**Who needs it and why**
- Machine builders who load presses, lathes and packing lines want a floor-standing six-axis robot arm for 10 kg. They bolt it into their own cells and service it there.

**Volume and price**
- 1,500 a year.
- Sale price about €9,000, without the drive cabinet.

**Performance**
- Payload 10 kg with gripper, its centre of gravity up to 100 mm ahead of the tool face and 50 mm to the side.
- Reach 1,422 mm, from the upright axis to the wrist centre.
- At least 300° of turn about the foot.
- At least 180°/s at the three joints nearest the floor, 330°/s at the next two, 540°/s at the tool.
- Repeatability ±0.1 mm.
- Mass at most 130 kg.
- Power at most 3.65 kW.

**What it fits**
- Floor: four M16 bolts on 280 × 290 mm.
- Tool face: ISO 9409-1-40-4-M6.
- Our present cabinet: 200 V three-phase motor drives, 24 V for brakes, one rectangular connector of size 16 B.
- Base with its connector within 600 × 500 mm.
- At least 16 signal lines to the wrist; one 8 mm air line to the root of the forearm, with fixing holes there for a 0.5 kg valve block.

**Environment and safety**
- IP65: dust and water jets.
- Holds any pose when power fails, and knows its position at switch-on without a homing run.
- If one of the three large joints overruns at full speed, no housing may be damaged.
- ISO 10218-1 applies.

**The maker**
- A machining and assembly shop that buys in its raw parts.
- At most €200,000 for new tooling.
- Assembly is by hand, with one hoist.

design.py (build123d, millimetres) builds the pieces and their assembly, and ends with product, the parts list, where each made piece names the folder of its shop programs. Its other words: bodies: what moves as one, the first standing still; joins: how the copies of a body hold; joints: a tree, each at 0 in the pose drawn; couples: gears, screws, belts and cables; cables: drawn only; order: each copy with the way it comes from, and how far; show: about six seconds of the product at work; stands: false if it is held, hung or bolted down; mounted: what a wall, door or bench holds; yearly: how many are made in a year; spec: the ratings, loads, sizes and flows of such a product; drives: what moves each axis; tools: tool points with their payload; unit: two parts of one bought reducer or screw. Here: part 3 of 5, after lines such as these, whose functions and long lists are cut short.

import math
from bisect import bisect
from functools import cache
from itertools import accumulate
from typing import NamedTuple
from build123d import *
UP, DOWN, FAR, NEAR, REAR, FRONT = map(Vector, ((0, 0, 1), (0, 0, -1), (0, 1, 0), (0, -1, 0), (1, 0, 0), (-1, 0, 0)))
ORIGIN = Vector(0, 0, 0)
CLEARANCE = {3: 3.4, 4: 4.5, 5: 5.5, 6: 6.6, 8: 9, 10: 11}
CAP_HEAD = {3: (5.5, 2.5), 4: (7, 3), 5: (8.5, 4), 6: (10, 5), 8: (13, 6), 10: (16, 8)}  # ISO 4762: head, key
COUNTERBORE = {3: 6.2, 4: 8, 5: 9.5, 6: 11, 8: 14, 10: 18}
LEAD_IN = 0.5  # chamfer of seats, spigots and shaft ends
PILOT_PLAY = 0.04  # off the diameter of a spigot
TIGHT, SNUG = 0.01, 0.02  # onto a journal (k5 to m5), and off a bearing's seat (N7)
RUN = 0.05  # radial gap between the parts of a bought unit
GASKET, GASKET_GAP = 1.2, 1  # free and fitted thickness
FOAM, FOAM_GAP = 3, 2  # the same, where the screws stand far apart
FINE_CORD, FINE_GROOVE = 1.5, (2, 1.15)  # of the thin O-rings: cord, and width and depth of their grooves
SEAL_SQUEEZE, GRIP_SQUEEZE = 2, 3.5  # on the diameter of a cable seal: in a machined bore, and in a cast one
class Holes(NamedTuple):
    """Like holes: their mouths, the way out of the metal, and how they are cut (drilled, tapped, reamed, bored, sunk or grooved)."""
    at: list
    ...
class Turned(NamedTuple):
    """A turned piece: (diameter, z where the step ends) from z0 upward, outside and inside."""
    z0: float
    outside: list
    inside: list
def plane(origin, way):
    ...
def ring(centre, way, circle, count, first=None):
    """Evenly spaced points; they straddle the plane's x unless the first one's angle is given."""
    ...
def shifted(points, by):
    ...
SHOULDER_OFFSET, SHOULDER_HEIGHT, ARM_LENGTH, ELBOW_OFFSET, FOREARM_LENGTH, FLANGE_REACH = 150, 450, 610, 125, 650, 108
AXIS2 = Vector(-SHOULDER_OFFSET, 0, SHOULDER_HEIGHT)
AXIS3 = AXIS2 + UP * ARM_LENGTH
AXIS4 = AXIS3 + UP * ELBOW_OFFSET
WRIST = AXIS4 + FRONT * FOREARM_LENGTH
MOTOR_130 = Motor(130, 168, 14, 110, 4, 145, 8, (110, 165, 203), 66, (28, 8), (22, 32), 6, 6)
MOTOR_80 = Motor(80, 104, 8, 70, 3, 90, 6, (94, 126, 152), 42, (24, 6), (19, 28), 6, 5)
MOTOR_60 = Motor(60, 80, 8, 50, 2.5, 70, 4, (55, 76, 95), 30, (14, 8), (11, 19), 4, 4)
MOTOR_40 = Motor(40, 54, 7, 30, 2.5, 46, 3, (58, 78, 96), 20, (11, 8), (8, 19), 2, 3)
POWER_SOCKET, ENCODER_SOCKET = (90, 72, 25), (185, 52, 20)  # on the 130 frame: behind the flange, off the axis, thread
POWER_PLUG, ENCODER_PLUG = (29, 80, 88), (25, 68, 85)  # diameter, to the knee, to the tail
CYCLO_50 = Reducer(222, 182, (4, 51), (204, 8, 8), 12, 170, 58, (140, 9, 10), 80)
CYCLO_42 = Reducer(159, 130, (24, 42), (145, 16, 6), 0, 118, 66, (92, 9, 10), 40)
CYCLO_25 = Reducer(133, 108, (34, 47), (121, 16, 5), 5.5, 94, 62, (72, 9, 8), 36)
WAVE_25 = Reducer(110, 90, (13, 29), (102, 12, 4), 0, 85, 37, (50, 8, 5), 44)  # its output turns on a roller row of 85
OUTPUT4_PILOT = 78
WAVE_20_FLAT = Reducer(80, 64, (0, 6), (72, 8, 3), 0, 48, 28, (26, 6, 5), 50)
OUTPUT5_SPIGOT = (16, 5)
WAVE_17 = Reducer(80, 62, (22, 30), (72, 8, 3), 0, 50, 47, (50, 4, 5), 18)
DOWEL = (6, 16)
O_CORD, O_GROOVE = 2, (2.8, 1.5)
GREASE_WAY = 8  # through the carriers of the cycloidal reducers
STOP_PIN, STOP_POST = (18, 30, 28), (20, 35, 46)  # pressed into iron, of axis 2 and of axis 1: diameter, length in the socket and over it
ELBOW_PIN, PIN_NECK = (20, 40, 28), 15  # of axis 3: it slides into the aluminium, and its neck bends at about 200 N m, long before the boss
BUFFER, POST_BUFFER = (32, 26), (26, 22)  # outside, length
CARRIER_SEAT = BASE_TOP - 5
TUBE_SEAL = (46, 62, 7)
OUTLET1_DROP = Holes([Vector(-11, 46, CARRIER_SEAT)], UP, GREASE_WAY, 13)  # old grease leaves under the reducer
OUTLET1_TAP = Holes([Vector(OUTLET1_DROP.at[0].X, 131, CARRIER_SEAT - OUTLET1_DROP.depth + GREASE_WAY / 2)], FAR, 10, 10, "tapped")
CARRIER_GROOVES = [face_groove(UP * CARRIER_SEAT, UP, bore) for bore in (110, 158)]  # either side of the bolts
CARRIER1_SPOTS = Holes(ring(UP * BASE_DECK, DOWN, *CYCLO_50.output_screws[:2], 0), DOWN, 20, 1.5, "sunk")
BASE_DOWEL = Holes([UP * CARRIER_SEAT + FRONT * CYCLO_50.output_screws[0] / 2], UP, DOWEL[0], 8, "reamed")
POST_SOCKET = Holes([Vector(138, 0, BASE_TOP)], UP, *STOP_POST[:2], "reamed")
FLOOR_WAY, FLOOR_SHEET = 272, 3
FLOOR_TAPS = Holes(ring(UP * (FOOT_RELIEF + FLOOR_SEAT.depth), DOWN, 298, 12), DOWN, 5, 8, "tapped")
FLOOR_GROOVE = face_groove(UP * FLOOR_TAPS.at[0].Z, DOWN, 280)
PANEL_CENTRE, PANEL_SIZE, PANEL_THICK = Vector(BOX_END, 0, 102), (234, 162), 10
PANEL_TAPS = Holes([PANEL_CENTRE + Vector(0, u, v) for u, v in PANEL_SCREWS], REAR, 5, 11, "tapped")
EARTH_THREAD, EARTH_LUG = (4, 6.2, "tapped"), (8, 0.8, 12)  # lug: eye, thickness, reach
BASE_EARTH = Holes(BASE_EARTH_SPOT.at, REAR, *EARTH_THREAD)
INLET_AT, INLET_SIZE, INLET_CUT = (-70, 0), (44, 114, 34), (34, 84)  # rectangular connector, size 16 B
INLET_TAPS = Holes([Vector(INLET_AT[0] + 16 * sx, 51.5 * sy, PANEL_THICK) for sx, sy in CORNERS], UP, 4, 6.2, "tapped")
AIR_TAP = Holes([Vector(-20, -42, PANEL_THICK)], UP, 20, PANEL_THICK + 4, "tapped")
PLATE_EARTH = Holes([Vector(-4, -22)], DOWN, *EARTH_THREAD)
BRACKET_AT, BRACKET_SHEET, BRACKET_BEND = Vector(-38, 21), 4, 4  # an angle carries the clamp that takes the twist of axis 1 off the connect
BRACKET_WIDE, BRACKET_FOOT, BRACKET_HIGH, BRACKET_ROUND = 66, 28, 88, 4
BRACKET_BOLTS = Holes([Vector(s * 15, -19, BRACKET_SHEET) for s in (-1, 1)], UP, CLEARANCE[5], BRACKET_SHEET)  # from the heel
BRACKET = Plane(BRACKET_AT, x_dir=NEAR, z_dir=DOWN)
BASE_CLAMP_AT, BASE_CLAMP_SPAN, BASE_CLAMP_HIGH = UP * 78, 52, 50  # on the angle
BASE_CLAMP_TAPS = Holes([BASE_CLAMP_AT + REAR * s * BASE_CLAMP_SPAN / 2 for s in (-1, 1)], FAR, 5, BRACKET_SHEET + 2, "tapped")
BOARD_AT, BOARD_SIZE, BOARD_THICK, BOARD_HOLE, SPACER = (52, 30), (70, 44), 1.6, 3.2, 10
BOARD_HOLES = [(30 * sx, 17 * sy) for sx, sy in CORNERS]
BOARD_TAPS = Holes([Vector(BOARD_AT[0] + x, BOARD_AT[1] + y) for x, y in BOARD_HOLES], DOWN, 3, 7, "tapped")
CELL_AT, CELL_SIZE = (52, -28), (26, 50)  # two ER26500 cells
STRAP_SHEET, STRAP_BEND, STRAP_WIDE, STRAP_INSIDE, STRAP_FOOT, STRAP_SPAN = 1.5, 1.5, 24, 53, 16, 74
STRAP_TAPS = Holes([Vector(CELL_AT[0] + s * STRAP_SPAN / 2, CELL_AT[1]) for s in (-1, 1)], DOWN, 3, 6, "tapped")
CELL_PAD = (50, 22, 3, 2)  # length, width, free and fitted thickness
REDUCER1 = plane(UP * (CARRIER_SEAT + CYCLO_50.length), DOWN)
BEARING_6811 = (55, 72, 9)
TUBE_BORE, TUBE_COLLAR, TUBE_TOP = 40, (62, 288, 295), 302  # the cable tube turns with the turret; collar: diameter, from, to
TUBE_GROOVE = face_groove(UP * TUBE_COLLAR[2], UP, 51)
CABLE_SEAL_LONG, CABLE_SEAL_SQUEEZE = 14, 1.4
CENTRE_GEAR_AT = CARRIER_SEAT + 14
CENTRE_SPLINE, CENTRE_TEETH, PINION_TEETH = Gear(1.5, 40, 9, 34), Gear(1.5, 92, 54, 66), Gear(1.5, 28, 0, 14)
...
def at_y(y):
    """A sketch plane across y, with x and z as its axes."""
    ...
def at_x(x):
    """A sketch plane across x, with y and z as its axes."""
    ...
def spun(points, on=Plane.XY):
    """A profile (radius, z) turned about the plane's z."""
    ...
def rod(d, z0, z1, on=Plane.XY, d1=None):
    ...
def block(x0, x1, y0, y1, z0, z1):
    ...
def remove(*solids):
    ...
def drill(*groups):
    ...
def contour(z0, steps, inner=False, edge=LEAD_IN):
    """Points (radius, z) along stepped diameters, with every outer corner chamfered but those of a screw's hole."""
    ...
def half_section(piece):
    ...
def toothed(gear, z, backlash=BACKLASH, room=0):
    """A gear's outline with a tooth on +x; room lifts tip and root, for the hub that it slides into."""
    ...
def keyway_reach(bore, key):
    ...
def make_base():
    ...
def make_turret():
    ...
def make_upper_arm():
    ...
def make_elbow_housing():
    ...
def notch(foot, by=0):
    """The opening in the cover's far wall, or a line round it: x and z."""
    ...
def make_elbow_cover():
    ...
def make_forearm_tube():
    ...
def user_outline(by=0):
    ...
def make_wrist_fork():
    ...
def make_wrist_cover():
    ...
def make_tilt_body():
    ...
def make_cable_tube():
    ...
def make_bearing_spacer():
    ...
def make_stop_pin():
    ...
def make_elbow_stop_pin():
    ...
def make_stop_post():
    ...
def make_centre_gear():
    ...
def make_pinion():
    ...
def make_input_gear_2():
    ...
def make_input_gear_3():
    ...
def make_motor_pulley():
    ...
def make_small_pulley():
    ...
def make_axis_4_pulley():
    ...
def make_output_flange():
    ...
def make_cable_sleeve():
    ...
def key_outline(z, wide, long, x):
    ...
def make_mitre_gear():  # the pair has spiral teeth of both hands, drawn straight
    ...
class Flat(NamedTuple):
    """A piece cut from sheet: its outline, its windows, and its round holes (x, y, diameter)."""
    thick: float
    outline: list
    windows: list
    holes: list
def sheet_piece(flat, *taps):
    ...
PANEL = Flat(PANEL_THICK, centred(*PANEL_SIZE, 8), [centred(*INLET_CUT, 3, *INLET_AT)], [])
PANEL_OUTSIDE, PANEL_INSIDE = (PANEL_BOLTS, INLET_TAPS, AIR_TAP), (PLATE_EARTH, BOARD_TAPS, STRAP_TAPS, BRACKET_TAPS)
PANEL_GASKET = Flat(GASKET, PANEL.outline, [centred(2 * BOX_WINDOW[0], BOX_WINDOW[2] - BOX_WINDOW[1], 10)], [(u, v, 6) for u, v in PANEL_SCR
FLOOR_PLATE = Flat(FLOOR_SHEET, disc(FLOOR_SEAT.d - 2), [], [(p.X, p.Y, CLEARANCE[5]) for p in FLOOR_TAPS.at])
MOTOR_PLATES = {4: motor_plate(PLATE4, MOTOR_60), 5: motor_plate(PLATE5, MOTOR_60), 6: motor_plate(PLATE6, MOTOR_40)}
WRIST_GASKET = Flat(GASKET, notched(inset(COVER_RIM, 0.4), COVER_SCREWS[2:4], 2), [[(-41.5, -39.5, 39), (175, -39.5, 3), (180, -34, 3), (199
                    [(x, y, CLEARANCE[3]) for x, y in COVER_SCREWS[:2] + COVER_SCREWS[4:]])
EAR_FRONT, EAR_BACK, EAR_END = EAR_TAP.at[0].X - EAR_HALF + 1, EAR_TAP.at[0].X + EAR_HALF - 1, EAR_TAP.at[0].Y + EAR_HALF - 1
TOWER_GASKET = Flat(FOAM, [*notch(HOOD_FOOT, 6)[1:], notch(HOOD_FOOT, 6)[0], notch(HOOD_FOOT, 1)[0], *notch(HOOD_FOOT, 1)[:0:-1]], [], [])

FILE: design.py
TAB_FRONT, TAB_BACK = (x for x, _ in notch(HOOD_FOOT, 6)[:2])  # the tower's gasket stands on a tab of the deck's
DECK_GASKET = Flat(FOAM, [(BULKHEAD, BOX_NEAR + 1), (BOX_BACK - 1, BOX_NEAR + 1, 15), (BOX_BACK - 1, BOX_FAR - 1, 15), (TAB_BACK, BOX_FAR - 1), (TAB_BACK, TOWER_FACE), (TAB_FRONT, TOWER_FACE), (TAB_FRONT, BOX_FAR - 1),
                          (EAR_BACK, BOX_FAR - 1), (EAR_BACK, EAR_END, 7), (EAR_FRONT, EAR_END, 7), (EAR_FRONT, BOX_FAR - 1),
                          (BULKHEAD, BOX_FAR - 1), (BULKHEAD, BOX_FAR - 6), (BOX_BACK - 6, BOX_FAR - 6, 10), (BOX_BACK - 6, 53), (38, 53, 7), (38, 35, 7), (BOX_BACK - 6, 35), (BOX_BACK - 6, -27), (38, -27, 7), (38, -45, 7), (BOX_BACK - 6, -45),
                          (BOX_BACK - 6, BOX_NEAR + 6, 10), (-19, BOX_NEAR + 6), (-19, -45, 4), (-35, -45, 4), (-35, BOX_NEAR + 6), (BULKHEAD, BOX_NEAR + 6)], [], [(p.X, p.Y, LIMITER[1]) for p in HOOD_BOLTS.at])
ARCH_OUTER, ARCH_INNER = (inset([(BOX_NEAR, HOOD_FOOT - by), (BOX_NEAR + 2, BOX_ROOF, BOX_ROUND), (BOX_FAR - 2, BOX_ROOF, BOX_ROUND), (BOX_FAR, HOOD_FOOT - by)], by) for by in (0.4, 5))
ARCH_GASKET = Flat(FOAM, ARCH_OUTER + ARCH_INNER[::-1], [], [])
GUIDE_HOLE = Holes([Vector(0, GUIDE_FOOT[1], GUIDE_EYE)], FAR, GLAND_THREAD + 0.5, GUIDE_SHEET)


def make_connector_plate():
    return sheet_piece(PANEL, *PANEL_OUTSIDE, *PANEL_INSIDE)


def make_connector_gasket():
    return sheet_piece(PANEL_GASKET)


def make_floor_plate():
    return sheet_piece(FLOOR_PLATE)


def make_motor_plate_4():
    return sheet_piece(MOTOR_PLATES[4])


def make_motor_plate_5():
    return sheet_piece(MOTOR_PLATES[5])


def make_motor_plate_6():
    return sheet_piece(MOTOR_PLATES[6])


def make_wrist_gasket():
    return sheet_piece(WRIST_GASKET)


def make_deck_gasket():
    return sheet_piece(DECK_GASKET)


def make_arch_gasket():
    return sheet_piece(ARCH_GASKET)


def make_tower_gasket():
    return sheet_piece(TOWER_GASKET)


def bent_angle(toe, heel, high, wide, t, r, corner):
    """A foot from toe to heel along y, and an upright with rounded corners."""
    with BuildPart() as part:
        extrude(sketch([(toe, 0), (heel, 0, r + t), (heel, high), (heel - t, high), (heel - t, t, r), (toe, t)], at_x(0)), wide / 2, both=True)
        fillet(part.edges().filter_by(Axis.Y).group_by(Axis.Z)[-1], corner)
    return part.part


def make_harness_guide():
    with BuildPart() as part:
        add(bent_angle(*GUIDE_FOOT, GUIDE_HIGH, GUIDE_WIDE, GUIDE_SHEET, GUIDE_BEND, GUIDE_ROUND))
        drill(Holes([Vector(p.X, p.Y, GUIDE_SHEET) for p in GUIDE_TAPS.at], UP, CLEARANCE[5], GUIDE_SHEET), GUIDE_HOLE)
    return part.part


def make_clamp_bracket():
    with BuildPart() as part:
        add(bent_angle(-BRACKET_FOOT, 0, BRACKET_HIGH, BRACKET_WIDE, BRACKET_SHEET, BRACKET_BEND, BRACKET_ROUND))
        drill(BRACKET_BOLTS, BASE_CLAMP_TAPS)
    return part.part


STRAP_HIGH = CELL_SIZE[0] + 2 * CELL_PAD[3]


def make_cell_strap():
    t, r, x = STRAP_SHEET, STRAP_BEND, STRAP_INSIDE / 2
    under = [(x + t + STRAP_FOOT, 0), (x, 0, r + t), (x, STRAP_HIGH, r)]
    over = [(x + t, STRAP_HIGH + t, r + t), (x + t, t, r), (x + t + STRAP_FOOT, t)]
    mirrored = lambda points: [(-u, *rest) for u, *rest in points[::-1]]
    with BuildPart() as part:
        extrude(sketch(under + mirrored(under) + mirrored(over) + over, at_y(0)), STRAP_WIDE / 2, both=True)
        drill(Holes([Vector(s * STRAP_SPAN / 2, 0, t) for s in (-1, 1)], UP, CLEARANCE[STRAP_TAPS.d], t))
    return part.part


def make_battery_board():
    return sheet_piece(Flat(BOARD_THICK, centred(*BOARD_SIZE, 0), [], [(x, y, BOARD_HOLE) for x, y in BOARD_HOLES]))


# ======== Bought units
def race(radius, z, size=2):
    return [(radius, z - size), (radius + size, z), (radius, z + size)]


def key_on(shaft, key, z0, z1):
    extrude(key_outline((z0 + z1) / 2, key, z1 - z0, shaft / 2 - 1), keyway_reach(shaft, key) - shaft / 2 + 0.8, dir=REAR)


def o_groove(pilot, z, way):
    """A face groove round a pilot; way is the side that the metal lies on."""
    r = o_ring_bore(pilot) / 2 + O_CORD / 2
    remove(spun(oblong(r - O_GROOVE[0] / 2, r + O_GROOVE[0] / 2, z, z + way * O_GROOVE[1])))


def o_ring_bore(pilot):
    return pilot + 2


def motor_outline(m):
    half = m.side / 2
    if m is MOTOR_80:  # its corners are let in for the screws
        quarter = [(half, 24, 2), (24, 24, 6), (24, half, 2)]
    else:
        quarter = [(half, half * 0.7, 2), (half * 0.7, half, 2)]
    return [(*tuple(Vector(x, y).rotate(Axis.Z, a))[:2], r) for a in range(0, 360, 90) for x, y, r in quarter]


def motor_bolts(m):
    mouths = ring(ORIGIN, UP, m.circle, 4)
    return Holes(mouths, UP, CLEARANCE[m.screw], m.flange) if m.side > 60 else Holes(mouths, UP, m.screw, m.flange - 1, "tapped")


def motor_end(m):
    return Holes([UP * m.shaft[1]], UP, m.end_screw, 2.6 * m.end_screw, "tapped")


def socket_plane(socket):
    return Plane(Vector(0, -socket[1], -socket[0]), x_dir=FRONT, z_dir=NEAR)


def big_socket(socket):
    on = socket_plane(socket)
    extrude(sketch(centred(socket[2] + 10, socket[2] + 10, 3), on), 14, dir=FAR)
    add(rod(socket[2], 0, 12, on))


def small_plugs(m):
    """Where the leads of a small motor end: power, then encoder."""
    return [Vector(x * min(m.side / 5, 11), -m.side / 2 - (10 if m is MOTOR_80 else 6), 10 - m.lengths[1]) for x in (-1, 1)]


def make_motor_stator(m):
    long = m.lengths[0]
    with BuildPart() as part:
        extrude(sketch(centred(m.side, m.side, 0)), m.flange, dir=DOWN)
        add(rod(m.corner, -m.flange, 0), mode=Mode.INTERSECT)
        add(spun([(0, 0), ((m.pilot - PILOT_PLAY) / 2, 0), ((m.pilot - PILOT_PLAY) / 2, m.pilot_high - LEAD_IN), (m.pilot / 2 - LEAD_IN, m.pilot_high), (0, m.pilot_high)]))
        if m is MOTOR_130:
            add(rod(122, -long, -m.flange))
            with PolarLocations(0, 4):
                for y in (-38, 38):
                    add(Solid.extrude(sketch(oblong(40, 64, y - 4, y + 4, 3), at_z(-m.flange)), DOWN * (long - m.flange - 4)))
                    add(rod(7, 1 - long, 4 - long, plane(Vector(59.5, y), UP)))  # head of a tie screw
            extrude(sketch(oblong(-33, 33, -66, -40, 4), at_z(-m.flange)), long - m.flange, dir=DOWN)
            big_socket(POWER_SOCKET)
        else:
            extrude(sketch(motor_outline(m), at_z(-m.flange)), long - m.flange, dir=DOWN)
        remove(rod(m.collar[0] + 2 * RUN, -long, m.pilot_high), rod(m.rotor + 1, 8 - long + RUN - 0.5, -m.flange - 4))
        drill(motor_bolts(m))
        if m.side > 60:
            o_groove(m.pilot, 0, -1)
    return part.part


def make_motor_brake(m):
    start, end = m.lengths[:2]
    with BuildPart() as part:
        if m is MOTOR_130:
            add(spun([(0, -start), (61, -start), (61, -end, 5), (0, -end)]))
            extrude(sketch(oblong(-33, 33, -66, -40, 4), at_z(-start)), end - start - 8, dir=DOWN)
            extrude(sketch(centred(46, 34, 5, 0, -start - 22), at_y(-66)), 6, dir=NEAR)
        else:
            extrude(sketch(motor_outline(m), at_z(-start)), end - start, dir=DOWN)
            for p in small_plugs(m):
                extrude(sketch(centred(min(m.side / 3, 18), 16, 2, p.X, p.Z), at_y(p.Y)), 12, dir=FAR)
        remove(rod(m.collar[0] + 2 * RUN, -end, -start), rod(m.rotor + 8, -start - 10.3, -start - 5.7))
    return part.part


def make_motor_encoder(m):
    start, end = m.lengths[1:]
    with BuildPart() as part:
        if m is MOTOR_130:
            add(spun([(0, -start), (48, -start), (48, -start - 4), (43, -start - 6), (40, -end), (0, -end)]))
            with PolarLocations(0, 26):
                remove(block(38.5, 50, -2, 2, -end, -start - 8))
            extrude(sketch(oblong(-17, 17, -48, -30, 2), at_z(-start)), end - start, dir=DOWN)
            big_socket(ENCODER_SOCKET)
        else:
            extrude(sketch(inset(motor_outline(m), 0.5), at_z(-start)), end - start, dir=DOWN)
            if m is MOTOR_80:  # duct of the encoder lead
                extrude(sketch(oblong(3, 25, -52, -36, 3), at_z(-start)), end - start - 2, dir=DOWN)
        remove(rod(m.rotor + 4, 6 - end, -start - 3), rod(m.collar[0] + 2 * RUN, -start - 4, -start))
    return part.part


def make_motor_rotor(m):
    (collar, shoulder), (shaft, tip), (stator, brake, _) = m.collar, m.shaft, m.lengths
    steps = [(m.rotor, -brake - 6), (collar, -stator - 10), (m.rotor + 6, -stator - 6), (collar, 8 - stator), (m.rotor, -m.flange - 4.3), (collar, shoulder), (shaft, tip)]  # code disc, brake disc, magnets
    with BuildPart() as part:
        revolve(half_section(Turned(-brake - 8, steps, [])), Axis.Z)
        key_on(shaft, m.key, shoulder + 1.5, tip - 1.5)
        drill(motor_end(m))
    return part.part


def make_angle_plug(socket, size):
    d, knee, tail = size
    on, bend = Plane(UP * knee, x_dir=UP, z_dir=REAR), d * 0.7
    with BuildPart() as part:
        revolve(half_section(Turned(1, [(d + 3, 18), (d - 3, 24), (d + 1, 36), (d - 4, knee - bend)], [])), Axis.Z)
        revolve(Face(Wire.make_circle(d / 2 - 2.5, at_z(knee - bend))), Axis((bend, 0, knee - bend), FAR), 90)
        add(on * Solid.revolve(half_section(Turned(bend, [(d - 4, bend + 8), (d + 2, bend + 16), (d - 3, bend + 40), (d / 2, tail)], [])), 360, Axis.Z))
        remove(rod(socket[2], 0, 12.5))
    return part.part


def case_bolts(r):
    circle, count, thread = r.case_screws
    return Holes(ring(UP * r.flange[1], UP, circle, count), UP, CLEARANCE[thread], r.flange[1] - r.flange[0])


def output_taps(r):
    circle, count, thread = r.output_screws
    return Holes(ring(UP * r.length, UP, circle, count, 0 if count % 2 else None), UP, thread, 2.25 * thread, "tapped")


def races(r):
    """Where the main bearing's rows lie, and where the case's bore for it starts."""
    return {CYCLO_50: ((14, 32), 0), CYCLO_42: ((8, 34), 0), CYCLO_25: ((8, 28), 0), WAVE_25: ((21,), 13), WAVE_20_FLAT: ((14,), 9), WAVE_17: ((22,), 8)}[r]


def make_reducer_case(r):
    (z0, z1), (rows, start) = r.flange, races(r)
    bore, rim, pilot = r.output / 2 + RUN, (r.outer - PILOT_PLAY) / 2, (r.pilot - PILOT_PLAY) / 2
    if r is WAVE_20_FLAT:  # its pilot is on the output side
        outside, top = [(rim, 0), (rim, z1), (pilot, z1), (pilot, 18.5), (pilot - LEAD_IN, 19)], 19
    else:
        outside, top = [(pilot - LEAD_IN, 0), (pilot, LEAD_IN), (pilot, z0), (rim - LEAD_IN, z0), (rim, z0 + LEAD_IN), (rim, z1 - LEAD_IN), (rim - LEAD_IN, z1)], z1
    if r is WAVE_25:  # its back is let in, clear of the motor's pulley
        outside[:2] = [(35, 0), (35, 3), (pilot - LEAD_IN, 3), (pilot, 3 + LEAD_IN)]
    back = [(r.hub / 2 + RUN, 0), *race(r.hub / 2 + RUN, start / 2, 1.5), (r.hub / 2 + RUN, start)] if start else []
    with BuildPart() as part:
        add(spun(outside + [*back, (bore, start), *(p for z in rows for p in race(bore, z)), (bore, top)][::-1]))
        drill(case_bolts(r))
        if r.sunk:
            drill(case_bolts(r)._replace(d=COUNTERBORE[r.case_screws[2]], depth=r.sunk, kind="sunk"))
        if r.outer > 120:
            o_groove(r.pilot, z0, 1)
    return part.part


def make_reducer_output(r):
    rows, start = races(r)
    rim, hub, low, way = (r.output - PILOT_PLAY) / 2, r.hub / 2 + RUN, start + 0.3, GREASE_WAY / 2
    end = [(rim, r.length - LEAD_IN), (rim - LEAD_IN, r.length)]
    inside = {CYCLO_50: [*race(hub, 16), (hub, 32.5), (34, 32.5), (34, 35), ((BEARING_6811[1] - SNUG) / 2, 35), ((BEARING_6811[1] - SNUG) / 2, r.length)],
              CYCLO_42: [*race(hub, 16), (hub, 40), (way, 40), (way, r.length)], CYCLO_25: [*race(hub, 16), (hub, 40), (way, 40), (way, r.length)],
              WAVE_25: [(hub, 22), (13.5, 22), (13.5, r.length)], WAVE_20_FLAT: [(0, low), (0, r.length + OUTPUT5_SPIGOT[1])],
              WAVE_17: [(hub, 19), (0, 19), (0, r.length - 3.5), (15, r.length - 3.5), (15, r.length)]}[r]
    if r is WAVE_17:
        end = [(rim, r.flange[1] + 0.5), (30, r.flange[1] + 0.5), (30, r.length - 2), (28.5, r.length - 2), (28.5, r.length)]
    if r is WAVE_25:
        end = [(rim, r.flange[1] + 1), *contour(r.flange[1], [(r.output, r.flange[1] + 1), (OUTPUT4_PILOT - PILOT_PLAY, r.length)])[4:]]
    if r is WAVE_20_FLAT:
        end += contour(low, [(r.output, r.length), (OUTPUT5_SPIGOT[0] - SNUG, r.length + OUTPUT5_SPIGOT[1])])[4:]
    with BuildPart() as part:
        add(spun([(rim, low), *(p for z in rows for p in race(rim, z)), *end, *inside[::-1], *[(hub, low)] * (hub < rim)]))
        drill(output_taps(r))
        if r is CYCLO_50:
            drill(Holes([REDUCER1.to_local_coords(OUTLET1_DROP.at[0])], UP, GREASE_WAY, r.length))
        if r.outer > 120:
            drill(Holes([Vector(-r.output_screws[0] / 2, 0, r.length)], UP, DOWEL[0] + 0.02, 9, "reamed"))
    return part.part


def make_eccentric_shaft(r, spline):
    hub = r.hub / 2
    with BuildPart() as part:
        add(spun([(0, 0), (hub, 0), *race(hub, 16), (hub, 32), (0, 32)]))
        extrude(Face(toothed(spline, 0, -0.04, 0.15)), 32, dir=UP, mode=Mode.SUBTRACT)
    return part.part


WAVE4_TAPS = Holes(ring(DOWN, DOWN, PULLEY4_CIRCLE, 4), DOWN, 3, 10, "tapped")
WAVE5_TAP, WAVE6_TAP = (Holes([DOWN * long], DOWN, m.end_screw, 2.6 * m.end_screw, "tapped") for m, long in ((MOTOR_60, 14), (MOTOR_40, 15)))
WAVE5_SHOULDER, WAVE6_SHOULDER = 3, 6 - MITRE_SHIM[2]


def make_hollow_wave_generator():
    hub = WAVE_25.hub / 2
    with BuildPart() as part:
        add(spun([(13.5, -5), (15, -5), (15.5, -4.5), (15.5, -1), (hub, -1), *race(hub, races(WAVE_25)[1] / 2, 1.5), (hub, 21.5), (13.5, 21.5)]))
        drill(WAVE4_TAPS)
    return part.part


def make_wave_generator(r, m, shoulder, row, end, tap):
    hub, shaft, collar, tip = r.hub / 2, m.shaft[0] / 2, m.collar[0] / 2, tap.at[0].Z
    with BuildPart() as part:
        add(spun([(0, tip), (shaft - LEAD_IN, tip), (shaft, tip + LEAD_IN), (shaft, -shoulder), (collar, -shoulder), (collar, 0), (hub, 0), *race(hub, row, 1.5), (hub, end), (0, end)]))
        key_on(m.shaft[0], m.key, tip + 1.5, -shoulder - 1.5)
        drill(tap)
    return part.part


def make_belt(small, large, centres):  # its back only, without the teeth
    """Round a pulley at the origin and one on +x."""
    def loop(thick):
        a, b = pulley_tips(large) / 2 + thick, pulley_tips(small) / 2 + thick
        u = Vector((a - b) / centres, math.sqrt(1 - ((a - b) / centres) ** 2))
        v, far = Vector(u.X, -u.Y), REAR * centres
        return Wire([Edge.make_three_point_arc(u * a, FRONT * a, v * a), Edge.make_line(v * a, far + v * b), Edge.make_three_point_arc(far + v * b, far + REAR * b, far + u * b), Edge.make_line(far + u * b, u * a)])
    with BuildPart() as part:
        extrude(Face(loop(BELT_THICK), [loop(0)]), BELT_WIDE / 2, both=True)
    return part.part


def make_bearing_rings(bore, outer, wide, split):
    r, z = split / 2, wide / 2
    return (spun([(bore / 2, 0), (r, 0), *race(r, z, 1.2), (r, wide), (bore / 2, wide)]),
            spun([(r + RUN, 0), (outer / 2 - 0.3, 0), (outer / 2, 0.3), (outer / 2, wide - 0.3), (outer / 2 - 0.3, wide), (r + RUN, wide), *race(r + RUN, z, 1.2)[::-1]]))


def hexagon(across, z0, z1, mode=Mode.ADD):
    extrude(sketch([(p.X, p.Y) for p in ring(ORIGIN, UP, across / math.cos(math.pi / 6), 6)], at_z(z0)), z1 - z0, dir=UP, mode=mode)


def shank_profile(d, long):
    return [(0, -long), (d / 2 - 0.4, -long), (d / 2, 0.4 - long), (d / 2, 0)]


@cache
def make_cap_screw(d, long):
    head, key = CAP_HEAD[d]
    with BuildPart() as part:
        add(spun([*shank_profile(d, long), (head / 2, 0), (head / 2, 0.9 * d), (head / 2 - 0.1 * d, d), (0, d)]))
        hexagon(key, 0.45 * d, d, Mode.SUBTRACT)
    return part.part


@cache
def make_button_screw(d, long):
    with BuildPart() as part:
        add(spun([*shank_profile(d, long), (0.95 * d, 0), (0.95 * d, 0.08 * d), (0.8 * d, 0.35 * d, 0.6 * d), (0.4 * d, 0.55 * d), (0, 0.55 * d)]))
        hexagon(0.63 * d, 0.2 * d, d, Mode.SUBTRACT)
    return part.part


def make_set_screw(d, long):
    with BuildPart() as part:
        add(spun([*shank_profile(d, long), (0, 0)]))
        hexagon(d / 2, -0.6 * d, 0, Mode.SUBTRACT)
    return part.part


def make_ring(bore, outer, high):
    return spun(oblong(bore / 2, outer / 2, 0, high))


def make_wave_washer():
    bore, outer, thick, waves = WAVE_WASHER
    steps, swing = 8 * waves, (WAVE_ROOM + WAVE_BITE - thick) / 2
    rims = [Edge.make_spline([Vector(d / 2, 0, swing * (1 - math.cos(2 * math.pi * waves * k / steps))).rotate(Axis.Z, 360 * k / steps) for k in range(steps)], periodic=True, parameters=list(range(steps + 1))) for d in (bore, outer)]
    return Solid.extrude(Face.make_surface_from_curves(*rims), UP * thick)


def make_o_ring(pilot):
    return Solid.make_torus(o_ring_bore(pilot) / 2 + O_CORD / 2, O_CORD / 2)


def fine_bore(groove):
    return round(groove.d - (FINE_CORD if groove.kind == "grooved" else 2 * FINE_GROOVE[1]))


def make_fine_o_ring(groove):
    return Solid.make_torus(fine_bore(groove) / 2 + FINE_CORD / 2, FINE_CORD / 2)


def make_dowel(d, long):
    """A diamond pin: its head is relieved along x, so that it only clocks."""
    with BuildPart() as part:
        revolve(half_section(Turned(0, [(d + SNUG, long / 2), (d, long)], [])), Axis.Z)
        for s in (-1, 1):
            extrude(sketch([(s * 0.4 * d, 0), (s * 0.12 * d, 0.52 * d), (s * d, 0.52 * d), (s * d, -0.52 * d), (s * 0.12 * d, -0.52 * d)], at_z(long / 2)), long, dir=UP, mode=Mode.SUBTRACT)
    return part.part


def make_shaft_key():
    return Solid.extrude(key_outline(0, *SHAFT_KEY[:2], 0), REAR * SHAFT_KEY[0])


def make_lip_seal(bore, outer, wide):
    r, u, v = bore / 2, (outer - bore) / 16, wide / 7
    return spun([(outer / 2, 0), (outer / 2, wide), (r + u, wide), (r - 0.3, 2.5 * v), (r + u, v), (r + 3 * u, 5 * v), (r + 6 * u, 5 * v), (r + 6 * u, 0)])


def make_cable_seal(bore, long, leads, squeeze=SEAL_SQUEEZE):
    with BuildPart() as part:
        revolve(half_section(Turned(0, [(bore + squeeze, long)], [])), Axis.Z)
        remove(*(rod(d, 0, long, plane(Vector(x, y), UP)) for x, y, d in leads))
    return part.part


def make_grease_plug(d):
    with BuildPart() as part:
        add(spun([*shank_profile(d, 8), (d / 2 + 2, 0), (d / 2 + 2, 2.5), (d / 2 + 1.5, 3), (0, 3)]))
        hexagon(d / 2, -2, 3, Mode.SUBTRACT)
    return part.part


def make_gland():
    with BuildPart() as part:  # both halves as one
        add(spun([*shank_profile(GLAND_THREAD, 12), (22, 0), (22, 20, 3), (0, 20)]))
        hexagon(46, 0, 8)
        remove(rod(HARNESS, -12, 20))
    return part.part


def gland_bolts(high):
    return Holes([plane(TOWER_AT, FRONT).to_local_coords(p) + UP * high for p in TOWER_TAPS.at], UP, CLEARANCE[4], high)


def make_flange_gland():
    d, long = GLAND_NECK
    with BuildPart() as part:  # both halves and their rubber grip as one
        extrude(sketch(centred(*TOWER_SIZE, 4)), GLAND_FLANGE, dir=UP)
        add(spun([(0, 0), (d / 2, 0), (d / 2, long, 2), (0, long)]))
        remove(rod(HARNESS, 0, long))
        drill(gland_bolts(GLAND_FLANGE))
    return part.part


def make_gland_gasket():
    return sheet_piece(Flat(GASKET, centred(*TOWER_SIZE, 4), [], [(0, 0, TOWER_WAY), *((p.X, p.Y, CLEARANCE[4]) for p in gland_bolts(0).at)]))


def make_gland_nut():
    with BuildPart() as part:
        hexagon(46, 0, GLAND_NUT)
        remove(rod(GLAND_THREAD, 0, GLAND_NUT))
    return part.part


def make_air_fitting():
    with BuildPart() as part:
        add(spun([*shank_profile(20, 12), (16, 0), (16, 2.5, 1), (8, 4), (8, 9, 1), (0, 9)]))
        hexagon(22, 2, 6)
        remove(rod(8, -12, 9))
    return part.part


def make_user_socket():
    """Its lead is plugged in at a right angle, and leaves toward the tube."""
    (d, long), thick = USER_BODY, USER_FLANGE[2]
    with BuildPart() as part:
        extrude(sketch(user_outline()), thick, dir=UP)
        add(spun([(0, -long), (d / 2, -long, 2), (d / 2, thick), (11, thick), (11, thick + 4, 1.5), (0, thick + 4)], plane(Vector(USER_AT.X, USER_AT.Y), UP)))
        remove(block(USER_AT.X + 2, USER_AT.X + d, -d, d, -long, 10 - long))
        drill(Holes([Vector(p.X, p.Y, thick) for p in USER_TAPS.at], UP, CLEARANCE[3], thick))
    return part.part


def make_socket_gasket():
    return sheet_piece(Flat(GASKET, user_outline(), [], [(USER_AT.X, USER_AT.Y, USER_WAY.d), *((p.X, p.Y, CLEARANCE[3]) for p in USER_TAPS.at)]))


def make_main_connector():
    wide, long, high = INLET_SIZE
    with BuildPart() as part:
        extrude(sketch(centred(wide, long, 4)), 4, dir=UP)
        extrude(sketch(centred(wide - 4, long - 22, 5)), high, dir=UP)
        extrude(sketch(centred(INLET_CUT[0] - 2, INLET_CUT[1] - 2, 3)), 18, dir=DOWN)
        extrude(sketch(centred(wide - 12, long - 32, 3), at_z(high)), 10, dir=DOWN, mode=Mode.SUBTRACT)
        for s in (-1, 1):  # locking levers
            lever = [(s * y, z, 2) for y, z in ((26, 10), (40, 8), (52, 28), (50, 46), (36, 52), (26, 50), (28, 43), (38, 41), (38, 28), (26, 24))]
            for x in (-wide / 2, wide / 2 - 2):
                extrude(sketch(lever, at_x(x)), 2, dir=REAR)
            add(rod(7, -wide / 2, wide / 2, plane(Vector(0, s * 43, 43), REAR)))
        drill(Holes([Vector(p.X - INLET_AT[0], p.Y, 4) for p in INLET_TAPS.at], UP, CLEARANCE[4], 4))
    return part.part


def make_flange_gasket():
    return sheet_piece(Flat(GASKET, centred(*INLET_SIZE[:2], 4), [centred(*INLET_CUT, 3)], [(p.X - INLET_AT[0], p.Y, CLEARANCE[4]) for p in INLET_TAPS.at]))


def make_spacer():
    with BuildPart() as part:
        hexagon(5.5, 0, SPACER)
        add(rod(3, -6, 0))
        remove(rod(3, SPACER - 7, SPACER))
    return part.part


def make_block_clamp(span, high, bores):
    with BuildPart() as part:  # both halves as one, drawn shut on their leads
        extrude(sketch(centred(span + 14, CLAMP_THICK, 3)), high, dir=UP)
        remove(*(rod(d, -CLAMP_THICK, CLAMP_THICK, plane(Vector(x, 0, z), FAR)) for x, z, d in bores))
        drill(Holes([Vector(s * span / 2, 0, high) for s in (-1, 1)], UP, CLEARANCE[5], high))
    return part.part


def make_earth_lug():
    eye, thick, reach = EARTH_LUG
    with BuildPart() as part:
        add(rod(eye, 0, thick))
        add(block(0, reach - 3, -2, 2, 0, thick))
        add(rod(4.2, 5, reach, plane(UP * 2.2, REAR)))
        remove(rod(4.3, 0, thick))
    return part.part


def make_junction(size, feet):
    """A block of keyed sockets, with a foot to each screw."""
    wide, long, high = size
    with BuildPart() as part:
        extrude(sketch(centred(wide, long, 3)), high, dir=UP)
        for p in feet:
            extrude(sketch(oblong(0, p.length + 5, -5, 5, 3), Plane(ORIGIN, x_dir=p, z_dir=UP)), 4, dir=UP)
        drill(Holes(shifted(feet, UP * 4), UP, CLEARANCE[4], 4))
    return part.part


# ======== Places
def place(origin, way, x=None):
    return (Plane(origin, x_dir=x, z_dir=way) if x else plane(origin, way)).location


def seated(holes, grip, frame=Location()):
    """Places for the screws of these holes, their heads a grip away from the mouths."""
    return [frame * place(p + holes.way * grip, holes.way) for p in holes.at]


def turned_over(z):
    return place(UP * z, DOWN)


def spot(frame, point):
    return (frame * Pos(point)).position


ARM, ELBOW, FORK_PLACE = Pos(AXIS2), Pos(AXIS3), Pos(WRIST)
PLATE = place(PANEL_CENTRE + REAR * GASKET_GAP, REAR)
GASKET_SINK = Pos(0, 0, (GASKET_GAP - GASKET) / 2)
MOTOR = {1: place(MOTOR1_AT, DOWN, FRONT), 2: place(MOTOR2_RECESS.at[0], FAR, FRONT), 3: place(AXIS3, FAR, FRONT),
         4: place(AXIS3 + MOTOR4_AT, FRONT, FAR), 5: place(WRIST + MOTOR5_AT, FAR, DOWN), 6: place(WRIST + MOTOR6_AT, NEAR, FRONT)}
ROTOR = {**MOTOR, 1: MOTOR[1] * Rot(0, 0, 180 / PINION_TEETH.teeth)}
FRAME = {1: MOTOR_130, 2: MOTOR_130, 3: MOTOR_80, 4: MOTOR_60, 5: MOTOR_60, 6: MOTOR_40}

REDUCER = {1: REDUCER1.location, 2: REDUCER2.location, 3: REDUCER3.location, 4: REDUCER4.location, 5: REDUCER5.location, 6: REDUCER6.location}
KIND = {1: CYCLO_50, 2: CYCLO_42, 3: CYCLO_25, 4: WAVE_25, 5: WAVE_20_FLAT, 6: WAVE_17}
ON_SHAFT = {n: ROTOR[n] * Pos(0, 0, FRAME[n].collar[1]) for n in MOTOR}
SHAFT_END = {n: ON_SHAFT[n] * Pos(0, 0, long) for n, long in ((1, PINION.outside[-1][1]), (2, INPUT2_TEETH.z1), (3, INPUT3_TEETH.z1), (4, PULLEY_WIDE), (5, PULLEY_WIDE), (6, PULLEY_WIDE))}
GEAR_PLACE = Pos(0, 0, CENTRE_GEAR_AT)
AXIS5_NEAR = place(WRIST, NEAR)
WAVE6 = REDUCER[6] * Rot(0, 0, 180 / MITRE_TEETH)
MITRE6 = WAVE6 * Pos(0, 0, WAVE_17.flange[0] - TILT_FACE)
PULLEY4_PLACE, PULLEY5_PLACE = REDUCER[4] * turned_over(-1), REDUCER[5] * Pos(0, 0, -WAVE5_SHOULDER - PULLEY_WIDE)
PULLEY6_PLACE = AXIS5_NEAR * turned_over(sum(SHAFT_SPACERS[1]) + PULLEY_WIDE)
TOOL = REDUCER[6] * Pos(0, 0, WAVE_17.length)
COVER_PLACES = [place(WRIST + way * (CHEEK_FACE + GASKET_GAP), way) for way in (FAR, NEAR)]
POST_PLACE, STOP_PLACES, ELBOW_PIN_PLACE = seated(POST_SOCKET, 0)[0], seated(STOP2_SOCKETS, 0), seated(STOP3_SOCKET, 0, ELBOW)[0]
CELL_PLACES = [PLATE * place(Vector(CELL_AT[0] + s * CELL_SIZE[0] / 2, CELL_AT[1] - CELL_SIZE[1] / 2, -STRAP_HIGH / 2), FAR) for s in (-1, 1)]
STRAP_PLACE, BOARD_PLACE = PLATE * place(Vector(*CELL_AT), DOWN), PLATE * place(Vector(*BOARD_AT, -SPACER), DOWN)
BRACKET_PLACE = PLATE * BRACKET.location
BASE_CLAMP_MIDDLE = spot(BRACKET_PLACE, BASE_CLAMP_AT + FAR * BASE_CLAMP_HIGH / 2)
SEAL_PLACES = [Pos(0, 0, TUBE_TOP - CABLE_SEAL_LONG), place(BASE_CLAMP_MIDDLE + REAR * CABLE_SEAL_LONG / 2, FRONT)]
FLOOR_PLACE = turned_over(FLOOR_TAPS.at[0].Z)
GUIDE_PLACE = Pos(0, 0, TURRET_DECK)
EARTH_PLACES = [PLATE * place(PLATE_EARTH.at[0], DOWN, FRONT), place(BASE_EARTH.at[0], REAR, DOWN), ARM * place(ARM_EARTH.at[0], FAR, UP), ELBOW * place(ELBOW_EARTH.at[0], UP, FAR), FORK_PLACE * place(FORK_EARTH.at[0], NEAR, DOWN)]
GLAND_PLACE, GRIP_PLACE = ELBOW * place(TOWER_AT + FRONT * GASKET_GAP, FRONT), place(WRIST + REAR * (FORK_BACK + GRIP_AT), REAR)
INSERT_AT = Vector(WRIST_CLAMP_AT.X, WRIST_CLAMP_AT.Y, ELBOW_OFFSET)
TUBE_SEAT_PLACES = seated(OUTPUT4_TAPS, TUBE_SEAT, OUTPUT4.location) + seated(FORK_TAPS, TUBE_SEAT, FORK_PLACE)
USER_PLACE = FORK_PLACE * Pos(0, 0, USER_AT.Z + GASKET_GAP)
WASHER_3, WASHER_4, WASHER_6 = (3.2, 12, 1.5), (4.3, 16, 2), (6.4, 30, 3)
END_3 = [SHAFT_END[6], PULLEY6_PLACE * turned_over(0), AXIS5_NEAR * turned_over(MITRE_HUB[0]), MITRE6 * turned_over(MITRE_HUB[0])]
END_4 = [SHAFT_END[4], SHAFT_END[5], PULLEY5_PLACE * turned_over(0)]


def in_groove(groove, frame=Location()):
    return seated(groove, -groove.depth / 2, frame)[0]


def case_screws(n):
    return seated(case_bolts(KIND[n]), -KIND[n].sunk, REDUCER[n])


def o_ring_places(*frames):
    return [frame * Pos(0, 0, z + way * O_GROOVE[1] / 2) for frame, z, way in frames]


if __name__ == "__main__":
    stator, rotor, brake, encoder = ({m: make(m) for m in set(FRAME.values())} for make in (make_motor_stator, make_motor_rotor, make_motor_brake, make_motor_encoder))
    inner_6811, outer_6811 = make_bearing_rings(*BEARING_6811, 64)
    inner_6712, outer_6712 = make_bearing_rings(*BEARING_6712, 66)
    inner_6900, outer_6900 = make_bearing_rings(*BEARING_6900, 13.8)
    cap, button = make_cap_screw, make_button_screw
    stop_pin, wrist_cover, wrist_gasket, motor_pulley, small_pulley, mitre_gear = make_stop_pin(), make_wrist_cover(), make_wrist_gasket(), make_motor_pulley(), make_small_pulley(), make_mitre_gear()
    power_plug, encoder_plug, air_fitting, grease_plug = make_angle_plug(POWER_SOCKET, POWER_PLUG), make_angle_plug(ENCODER_SOCKET, ENCODER_PLUG), make_air_fitting(), make_grease_plug(10)
    bearing_6811, bearing_6712 = [GEAR_PLACE, GEAR_PLACE * Pos(0, 0, CENTRE_GEAR.outside[-2][1])], AXIS5_NEAR * Pos(0, 0, TRUNNION.outside[1][1])
    bearing_6900 = [AXIS5_NEAR * Pos(0, 0, z) for z in (TRUNNION.z0, BEVEL_SHAFT.outside[2][1])]
    assembly = Compound(children=[
        Location() * make_base(),  # Base-1
        PLATE * Pos(0, 0, -GASKET_GAP) * GASKET_SINK * make_connector_gasket(),  # Connector gasket-1
        PLATE * make_connector_plate(),  # Connector plate-1
        *[p * cap(5, 20) for p in seated(PANEL_TAPS, GASKET_GAP + PANEL_THICK)],  # Plate screw
        PLATE * Pos(*INLET_AT, PANEL_THICK) * GASKET_SINK * make_flange_gasket(),  # Flange gasket-1
        PLATE * Pos(*INLET_AT, PANEL_THICK + GASKET_GAP) * make_main_connector(),  # Main connector-1
        *[p * cap(4, 10) for p in seated(INLET_TAPS, GASKET_GAP + 4, PLATE)],  # Connector screw
        *[p * air_fitting for p in seated(AIR_TAP, 0, PLATE) + seated(AIR_OUT_TAP, 0, ELBOW)],  # Air fitting
        *[p * make_earth_lug() for p in EARTH_PLACES],  # Earth lug
        *[p * Pos(0, 0, EARTH_LUG[1]) * cap(4, 6) for p in EARTH_PLACES],  # Earth screw
        *[p * make_spacer() for p in seated(BOARD_TAPS, 0, PLATE)],  # Board spacer
        BOARD_PLACE * make_battery_board(),  # Battery board-1
        *[p * button(3, 6) for p in seated(BOARD_TAPS, SPACER + BOARD_THICK, PLATE)],  # Board screw
        *[p * rod(CELL_SIZE[0], 0, CELL_SIZE[1]) for p in CELL_PLACES],  # Backup cell
        *[STRAP_PLACE * Pos(0, 0, z) * block(-CELL_PAD[0] / 2, CELL_PAD[0] / 2, -CELL_PAD[1] / 2, CELL_PAD[1] / 2, 0, CELL_PAD[2]) for z in (STRAP_HIGH - CELL_PAD[2], 0)],  # Cell pad
        STRAP_PLACE * make_cell_strap(),  # Cell strap-1
        *[p * button(3, 6) for p in seated(STRAP_TAPS, STRAP_SHEET, PLATE)],  # Strap screw
        BRACKET_PLACE * make_clamp_bracket(),  # Clamp bracket-1
        *[p * cap(5, 10) for p in seated(BRACKET_BOLTS, 0, BRACKET_PLACE)],  # Bracket screw
        BRACKET_PLACE * place(BASE_CLAMP_AT, FAR) * make_block_clamp(BASE_CLAMP_SPAN, BASE_CLAMP_HIGH, [(0, BASE_CLAMP_HIGH / 2, TUBE_BORE)]),  # Base clamp-1
        *[p * cap(5, 55) for p in seated(BASE_CLAMP_TAPS, BASE_CLAMP_HIGH, BRACKET_PLACE)],  # Base clamp screw
        in_groove(FLOOR_GROOVE) * make_fine_o_ring(FLOOR_GROOVE),  # Floor O-ring-1
        FLOOR_PLACE * make_floor_plate(),  # Floor plate-1
        *[p * button(5, 10) for p in seated(FLOOR_TAPS, FLOOR_SHEET)],  # Floor screw
        Location() * make_cable_tube(),  # Cable tube-1
        *[p * make_cable_seal(TUBE_BORE, CABLE_SEAL_LONG, TUBE_LEADS, CABLE_SEAL_SQUEEZE) for p in SEAL_PLACES],  # Cable seal
        in_groove(TUBE_GROOVE) * make_fine_o_ring(TUBE_GROOVE),  # Cable tube O-ring-1
        in_groove(CARRIER_GROOVES[0]) * make_fine_o_ring(CARRIER_GROOVES[0]),  # Carrier inner O-ring-1
        in_groove(CARRIER_GROOVES[1]) * make_fine_o_ring(CARRIER_GROOVES[1]),  # Carrier outer O-ring-1
        Pos(0, 0, CARRIER_SEAT) * make_bearing_spacer(),  # Bearing spacer-1
        *[p * stop_pin for p in STOP_PLACES],  # Stop pin
        *[p * Pos(0, 0, 1) * make_ring(STOP_PIN[0] - 0.4, *BUFFER) for p in STOP_PLACES],  # Stop buffer
        POST_PLACE * make_stop_post(),  # Stop post-1
        POST_PLACE * Pos(0, 0, STOP_POST[2] - 1 - POST_BUFFER[1]) * make_ring(STOP_POST[0] - 0.4, *POST_BUFFER),  # Post buffer-1
        *[p * make_dowel(*DOWEL) for p in seated(BASE_DOWEL, -8) + seated(ARM_DOWELS[0], -8, ARM) + seated(ARM_DOWELS[1], -8, ARM)],  # Carrier dowel
        # Axis 1
        REDUCER[1] * make_reducer_case(CYCLO_50),  # Reducer 1 case-1
        REDUCER[1] * make_reducer_output(CYCLO_50),  # Reducer 1 carrier-1
        REDUCER[1] * make_eccentric_shaft(CYCLO_50, CENTRE_SPLINE),  # Reducer 1 input-1
        o_ring_places((REDUCER[1], CYCLO_50.flange[0], 1))[0] * make_o_ring(CYCLO_50.pilot),  # Reducer 1 O-ring-1
        *[p * cap(8, 50) for p in case_screws(1)],  # Case 1 screw
        *[p * cap(10, 30) for p in seated(CARRIER1_SPOTS, -CARRIER1_SPOTS.depth)],  # Carrier 1 screw
        Location() * make_turret(),  # Turret-1
        GEAR_PLACE * make_centre_gear(),  # Centre gear-1
        *[p * inner_6811 for p in bearing_6811],  # Bearing 6811 inner ring
        *[p * outer_6811 for p in bearing_6811],  # Bearing 6811 outer ring
        turned_over(CARRIER_SEAT) * make_lip_seal(*TUBE_SEAL),  # Tube lip seal-1
        *[MOTOR[n] * stator[MOTOR_130] for n in (1, 2)],  # Motor 130 stator
        *[ROTOR[n] * rotor[MOTOR_130] for n in (1, 2)],  # Motor 130 rotor
        *[MOTOR[n] * brake[MOTOR_130] for n in (1, 2)],  # Motor 130 brake
        *[MOTOR[n] * encoder[MOTOR_130] for n in (1, 2)],  # Motor 130 encoder
        *[p * make_o_ring(MOTOR_130.pilot) for p in o_ring_places((MOTOR[1], 0, -1), (MOTOR[2], 0, -1))],  # Motor 130 O-ring
        *[MOTOR[n] * socket_plane(POWER_SOCKET).location * power_plug for n in (1, 2)],  # Power plug
        *[MOTOR[n] * socket_plane(ENCODER_SOCKET).location * encoder_plug for n in (1, 2)],  # Encoder plug
        *[p * cap(8, 25) for p in seated(MOTOR1_TAPS, MOTOR_130.flange) + seated(MOTOR2_TAPS, MOTOR_130.flange)],  # Motor 130 screw
        SHAFT_END[1] * turned_over(0) * make_pinion(),  # Pinion-1
        SHAFT_END[1] * make_ring(*WASHER_6),  # Pinion washer-1
        SHAFT_END[1] * Pos(0, 0, WASHER_6[2]) * button(6, 16),  # Pinion screw, thread lock-1
        *[p * grease_plug for h, frame in ((GREASE1_TAP, Location()), (GREASE2_TAP, Location()), (OUTLET1_TAP, Location()), *((h, ARM) for h in HUB_OUTLETS), (GREASE3_TAP, ELBOW)) for p in seated(h, 0, frame)],  # Grease plug
        GUIDE_PLACE * make_harness_guide(),  # Harness guide-1
        *[p * cap(5, 12) for p in seated(GUIDE_TAPS, GUIDE_SHEET)],  # Guide screw
        Pos(LEAD_CLAMP_AT) * make_block_clamp(LEAD_CLAMP_SPAN, LEAD_CLAMP_HIGH, LEAD_BORES),  # Lead clamp-1
        *[p * cap(5, 60) for p in seated(LEAD_CLAMP_TAPS, LEAD_CLAMP_HIGH) + seated(WRIST_CLAMP_TAPS, WRIST_CLAMP_HIGH, ELBOW)],  # Lead clamp screw
        seated(GUIDE_HOLE, 0, GUIDE_PLACE)[0] * make_gland(),  # Harness gland-1
        seated(GUIDE_HOLE, -GUIDE_SHEET - GLAND_NUT, GUIDE_PLACE)[0] * make_gland_nut(),  # Gland nut-1
        # Axis 2
        ON_SHAFT[2] * make_input_gear_2(),  # Input gear 2-1
        SHAFT_END[2] * cap(6, 70),  # Input gear 2 screw, thread lock-1
        REDUCER[2] * make_reducer_case(CYCLO_42),  # Reducer 2 case-1
        REDUCER[2] * make_reducer_output(CYCLO_42),  # Reducer 2 carrier-1
        REDUCER[2] * Rot(0, 0, 180) * make_eccentric_shaft(CYCLO_42, INPUT2_TEETH),  # Reducer 2 input-1
        o_ring_places((REDUCER[2], CYCLO_42.flange[0], 1))[0] * make_o_ring(CYCLO_42.pilot),  # Reducer 2 O-ring-1
        *[p * cap(6, 30) for p in case_screws(2)],  # Case 2 screw
        ARM * make_upper_arm(),  # Upper arm-1
        *[p * cap(10, 30) for p in seated(ARM_SPOTS2, 0, ARM)],  # Carrier 2 screw
        *[in_groove(h, ARM) * make_fine_o_ring(h) for h in HUB_GROOVES],  # Hub O-ring
        *[ARM * place(p, FAR) * make_block_clamp(CLAMP_SPAN, CLAMP_HIGH, [(0, CLAMP_HIGH / 2, HARNESS)]) for p in CLAMP_SEATS],  # Harness clamp
        *[p * cap(5, 40) for p in seated(CLAMP_TAPS, CLAMP_HIGH, ARM)],  # Clamp screw
        # Axis 3
        *[p * cap(8, 30) for p in seated(ARM_SPOTS3, 0, ARM)],  # Carrier 3 screw
        REDUCER[3] * make_reducer_case(CYCLO_25),  # Reducer 3 case-1
        REDUCER[3] * make_reducer_output(CYCLO_25),  # Reducer 3 carrier-1
        REDUCER[3] * Rot(0, 0, 180) * make_eccentric_shaft(CYCLO_25, INPUT3_TEETH),  # Reducer 3 input-1
        o_ring_places((REDUCER[3], CYCLO_25.flange[0], 1))[0] * make_o_ring(CYCLO_25.pilot),  # Reducer 3 O-ring-1
        *[p * cap(5, 16) for p in case_screws(3)],  # Case 3 screw
        ELBOW * make_elbow_housing(),  # Elbow housing-1
        ELBOW_PIN_PLACE * make_elbow_stop_pin(),  # Elbow stop pin-1
        ELBOW_PIN_PLACE * Pos(0, 0, 1) * make_ring(PIN_NECK - 0.4, *BUFFER),  # Elbow buffer-1
        seated(STOP3_SET_TAP, 0, ELBOW)[0] * make_set_screw(6, STOP3_SET_TAP.depth),  # Stop set screw-1
        MOTOR[3] * stator[MOTOR_80],  # Motor 80 stator-1
        ROTOR[3] * rotor[MOTOR_80],  # Motor 80 rotor-1
        MOTOR[3] * brake[MOTOR_80],  # Motor 80 brake-1
        MOTOR[3] * encoder[MOTOR_80],  # Motor 80 encoder-1
        o_ring_places((MOTOR[3], 0, -1))[0] * make_o_ring(MOTOR_80.pilot),  # Motor 80 O-ring-1
        *[p * cap(6, 20) for p in seated(MOTOR3_TAPS, MOTOR_80.flange, ELBOW)],  # Motor 80 screw
        ON_SHAFT[3] * make_input_gear_3(),  # Input gear 3-1
        SHAFT_END[3] * cap(5, 45),  # Input gear 3 screw, thread lock-1
        ELBOW * Pos(LEAD_WAY.at[0] + DOWN * LEAD_SEAL) * make_cable_seal(LEAD_WAY.d, LEAD_SEAL, MOTOR3_LEADS),  # Motor lead seal-1
        ELBOW * place(WRIST_CLAMP_AT, UP, FAR) * make_block_clamp(CLAMP_SPAN, WRIST_CLAMP_HIGH, [(0, ELBOW_OFFSET - DECK, INSERT_BORE)]),  # Wrist lead clamp-1
        ELBOW * place(INSERT_AT + FRONT * CLAMP_THICK / 2, REAR) * make_cable_seal(INSERT_BORE, CLAMP_THICK, INSERT_LEADS),  # Wrist lead insert-1
        GLAND_PLACE * Pos(0, 0, -GASKET_GAP) * GASKET_SINK * make_gland_gasket(),  # Gland gasket-1
        GLAND_PLACE * make_flange_gland(),  # Elbow gland-1
        *[p * cap(4, 12) for p in seated(TOWER_TAPS, GASKET_GAP + GLAND_FLANGE, ELBOW)],  # Gland screw
        ELBOW * Pos(0, 0, DECK + (FOAM_GAP - FOAM) / 2) * make_deck_gasket(),  # Deck gasket-1
        *[p * make_ring(*LIMITER) for p in seated(HOOD_BOLTS, 0, ELBOW)],  # Gasket limiter
        ELBOW * at_x(BULKHEAD).location * make_arch_gasket(),  # Arch gasket-1
        ELBOW * at_y(TOWER_FACE).location * make_tower_gasket(),  # Tower gasket-1
        ELBOW * make_elbow_cover(),  # Elbow cover-1
        seated(EAR_SPOT, 0, ELBOW)[0] * cap(5, 25),  # Ear screw-1
        *[p * cap(5, 45) for p in seated(HOOD_WELLS, 0, ELBOW)],  # Elbow cover screw
        # Axis 4
        *[MOTOR[n] * stator[MOTOR_60] for n in (4, 5)],  # Motor 60 stator
        *[ROTOR[n] * rotor[MOTOR_60] for n in (4, 5)],  # Motor 60 rotor
        *[MOTOR[n] * brake[MOTOR_60] for n in (4, 5)],  # Motor 60 brake
        *[MOTOR[n] * encoder[MOTOR_60] for n in (4, 5)],  # Motor 60 encoder
        *[p * button(4, 8) for n in (4, 5) for p in seated(motor_bolts(MOTOR_60), PLATE_THICK, MOTOR[n])],  # Motor 60 screw
        ELBOW * place(MOTOR4_AT + FRONT * PLATE_THICK, REAR) * make_motor_plate_4(),  # Motor plate 4-1
        *[p * cap(4, 10) for p in seated(PLATE4_TAPS, PLATE_THICK, ELBOW) + seated(PLATE5_TAPS, PLATE_THICK, FORK_PLACE) + seated(PLATE6_TAPS, PLATE_THICK, FORK_PLACE)],  # Tension screw
        *[p * motor_pulley for p in (ON_SHAFT[4], ON_SHAFT[5], PULLEY5_PLACE)],  # Motor pulley
        *[p * make_ring(*WASHER_4) for p in END_4],  # End washer M4
        *[p * Pos(0, 0, WASHER_4[2]) * button(4, 10) for p in END_4],  # End screw M4, thread lock
        place(AXIS4 + REAR * (MOTOR4_AT.X - BELT_PLANE), FRONT) * make_belt(SMALL_TEETH, LARGE_TEETH, BELT4_CENTRES),  # Belt 4-1
        PULLEY4_PLACE * make_axis_4_pulley(),  # Axis 4 pulley-1
        *[p * cap(3, 20) for p in seated(PULLEY4_BOLTS, 0, PULLEY4_PLACE)],  # Pulley screw
        REDUCER[4] * make_reducer_case(WAVE_25),  # Reducer 4 case-1
        REDUCER[4] * make_reducer_output(WAVE_25),  # Reducer 4 output-1
        REDUCER[4] * make_hollow_wave_generator(),  # Reducer 4 wave generator-1
        *[p * cap(4, 25) for p in case_screws(4)],  # Case 4 screw
        in_groove(REDUCER4_GROOVE, ELBOW) * make_fine_o_ring(REDUCER4_GROOVE),  # Reducer 4 O-ring-1
        in_groove(OUTPUT4_GROOVE, OUTPUT4.location) * make_fine_o_ring(OUTPUT4_GROOVE),  # Output O-ring-1
        OUTPUT4.offset(OUTPUT_FLANGE.inside[1][1] - SLEEVE.inside[0][1]).location * make_cable_sleeve(),  # Cable sleeve-1
        OUTPUT4.location * make_output_flange(),  # Output flange-1
        *[p * cap(5, 20) for p in seated(OUTPUT4_WELLS, -OUTPUT4_WELLS.depth, OUTPUT4.location)],  # Output 4 screw
        TUBE_START.location * make_forearm_tube(),  # Forearm tube-1
        *[in_groove(h, TUBE_START.location) * make_fine_o_ring(TUBE_GROOVES[0]) for h in TUBE_GROOVES],  # Forearm O-ring
        GRIP_PLACE * make_cable_seal(TUBE_INNER, GRIP_LONG, WRIST_LEADS, GRIP_SQUEEZE),  # Lead grip-1
        *[p * make_dowel(4, 12) for p in seated(OUTPUT4_DOWEL, -6, OUTPUT4.location) + seated(FORK_DOWEL, -6, FORK_PLACE)],  # Tube dowel
        *[p * make_ring(*WASHER_5) for p in TUBE_SEAT_PLACES],  # Tube washer
        *[p * Pos(0, 0, WASHER_5[2]) * cap(5, 20) for p in TUBE_SEAT_PLACES],  # Tube screw
        # Axis 5
        FORK_PLACE * make_wrist_fork(),  # Wrist fork-1
        USER_PLACE * Pos(0, 0, -GASKET_GAP) * GASKET_SINK * make_socket_gasket(),  # Socket gasket-1
        USER_PLACE * make_user_socket(),  # User socket-1
        *[p * button(3, 10) for p in seated(USER_TAPS, GASKET_GAP + USER_FLANGE[2], FORK_PLACE)],  # Socket screw
        FORK_PLACE * place(WRIST_JUNCTION_AT, NEAR) * make_junction(WRIST_JUNCTION_SIZE, [Vector(0, p.Z) for p in WRIST_JUNCTION_TAPS.at]),  # Wrist junction-1
        *[p * cap(4, 10) for p in seated(WRIST_JUNCTION_TAPS, 4, FORK_PLACE)],  # Junction screw
        place(WRIST + MOTOR5_AT, FAR) * make_motor_plate_5(),  # Motor plate 5-1
        place(WRIST + FAR * (CHEEK_FLOOR + BELT_PLANE), FAR) * make_belt(SMALL_TEETH, SMALL_TEETH, BELT5_CENTRES),  # Belt 5-1
        REDUCER[5] * Rot(0, 0, CASE5_TURN) * make_reducer_case(WAVE_20_FLAT),  # Reducer 5 case-1
        REDUCER[5] * make_reducer_output(WAVE_20_FLAT),  # Reducer 5 output-1

        REDUCER[5] * make_wave_generator(WAVE_20_FLAT, MOTOR_60, WAVE5_SHOULDER, 4.5, 8.8, WAVE5_TAP),  # Reducer 5 wave generator-1
        in_groove(REDUCER5_GROOVE, FORK_PLACE) * make_fine_o_ring(REDUCER5_GROOVE),  # Reducer 5 O-ring-1
        in_groove(TILT_GROOVE, FORK_PLACE) * make_fine_o_ring(TILT_GROOVE),  # Tilt O-ring-1
        FORK_PLACE * place(CHEEK_SEAL_AT, NEAR) * make_lip_seal(*CHEEK_SEAL),  # Cheek lip seal-1
        *[p * cap(3, 12) for p in seated(CASE5_TAPS, WAVE_20_FLAT.flange[1], FORK_PLACE)],  # Case 5 screw
        *[p * cap(5, 16) for p in seated(TILT_BOLTS5, 0, FORK_PLACE)],  # Output 5 screw
        *[p * Pos(0, 0, -GASKET_GAP) * GASKET_SINK * wrist_gasket for p in COVER_PLACES],  # Wrist gasket
        *[p * wrist_cover for p in COVER_PLACES],  # Wrist cover
        *[p * cap(3, 10) for h in COVER_TAPS_WRIST for p in seated(h, GASKET_GAP + COVER_SEAT, FORK_PLACE)],  # Wrist cover screw
        FORK_PLACE * make_tilt_body(),  # Tilt body-1
        *[p * make_grease_plug(6) for h in GREASE6_TAPS for p in seated(h, 0, FORK_PLACE)],  # Wrist grease plug
        # Axis 6
        MOTOR[6] * stator[MOTOR_40],  # Motor 40 stator-1
        ROTOR[6] * rotor[MOTOR_40],  # Motor 40 rotor-1
        MOTOR[6] * brake[MOTOR_40],  # Motor 40 brake-1
        MOTOR[6] * encoder[MOTOR_40],  # Motor 40 encoder-1
        *[p * button(3, 8) for p in seated(motor_bolts(MOTOR_40), PLATE_THICK, MOTOR[6])],  # Motor 40 screw
        place(WRIST + MOTOR6_AT, NEAR) * make_motor_plate_6(),  # Motor plate 6-1
        *[p * small_pulley for p in (ON_SHAFT[6], PULLEY6_PLACE)],  # Small pulley
        *[p * make_ring(*WASHER_3) for p in END_3],  # End washer M3
        *[p * Pos(0, 0, WASHER_3[2]) * button(3, 8) for p in END_3],  # End screw M3, thread lock
        place(WRIST + NEAR * (CHEEK_FLOOR + BELT_PLANE), NEAR) * make_belt(SMALL_TEETH, SMALL_TEETH, BELT6_CENTRES),  # Belt 6-1
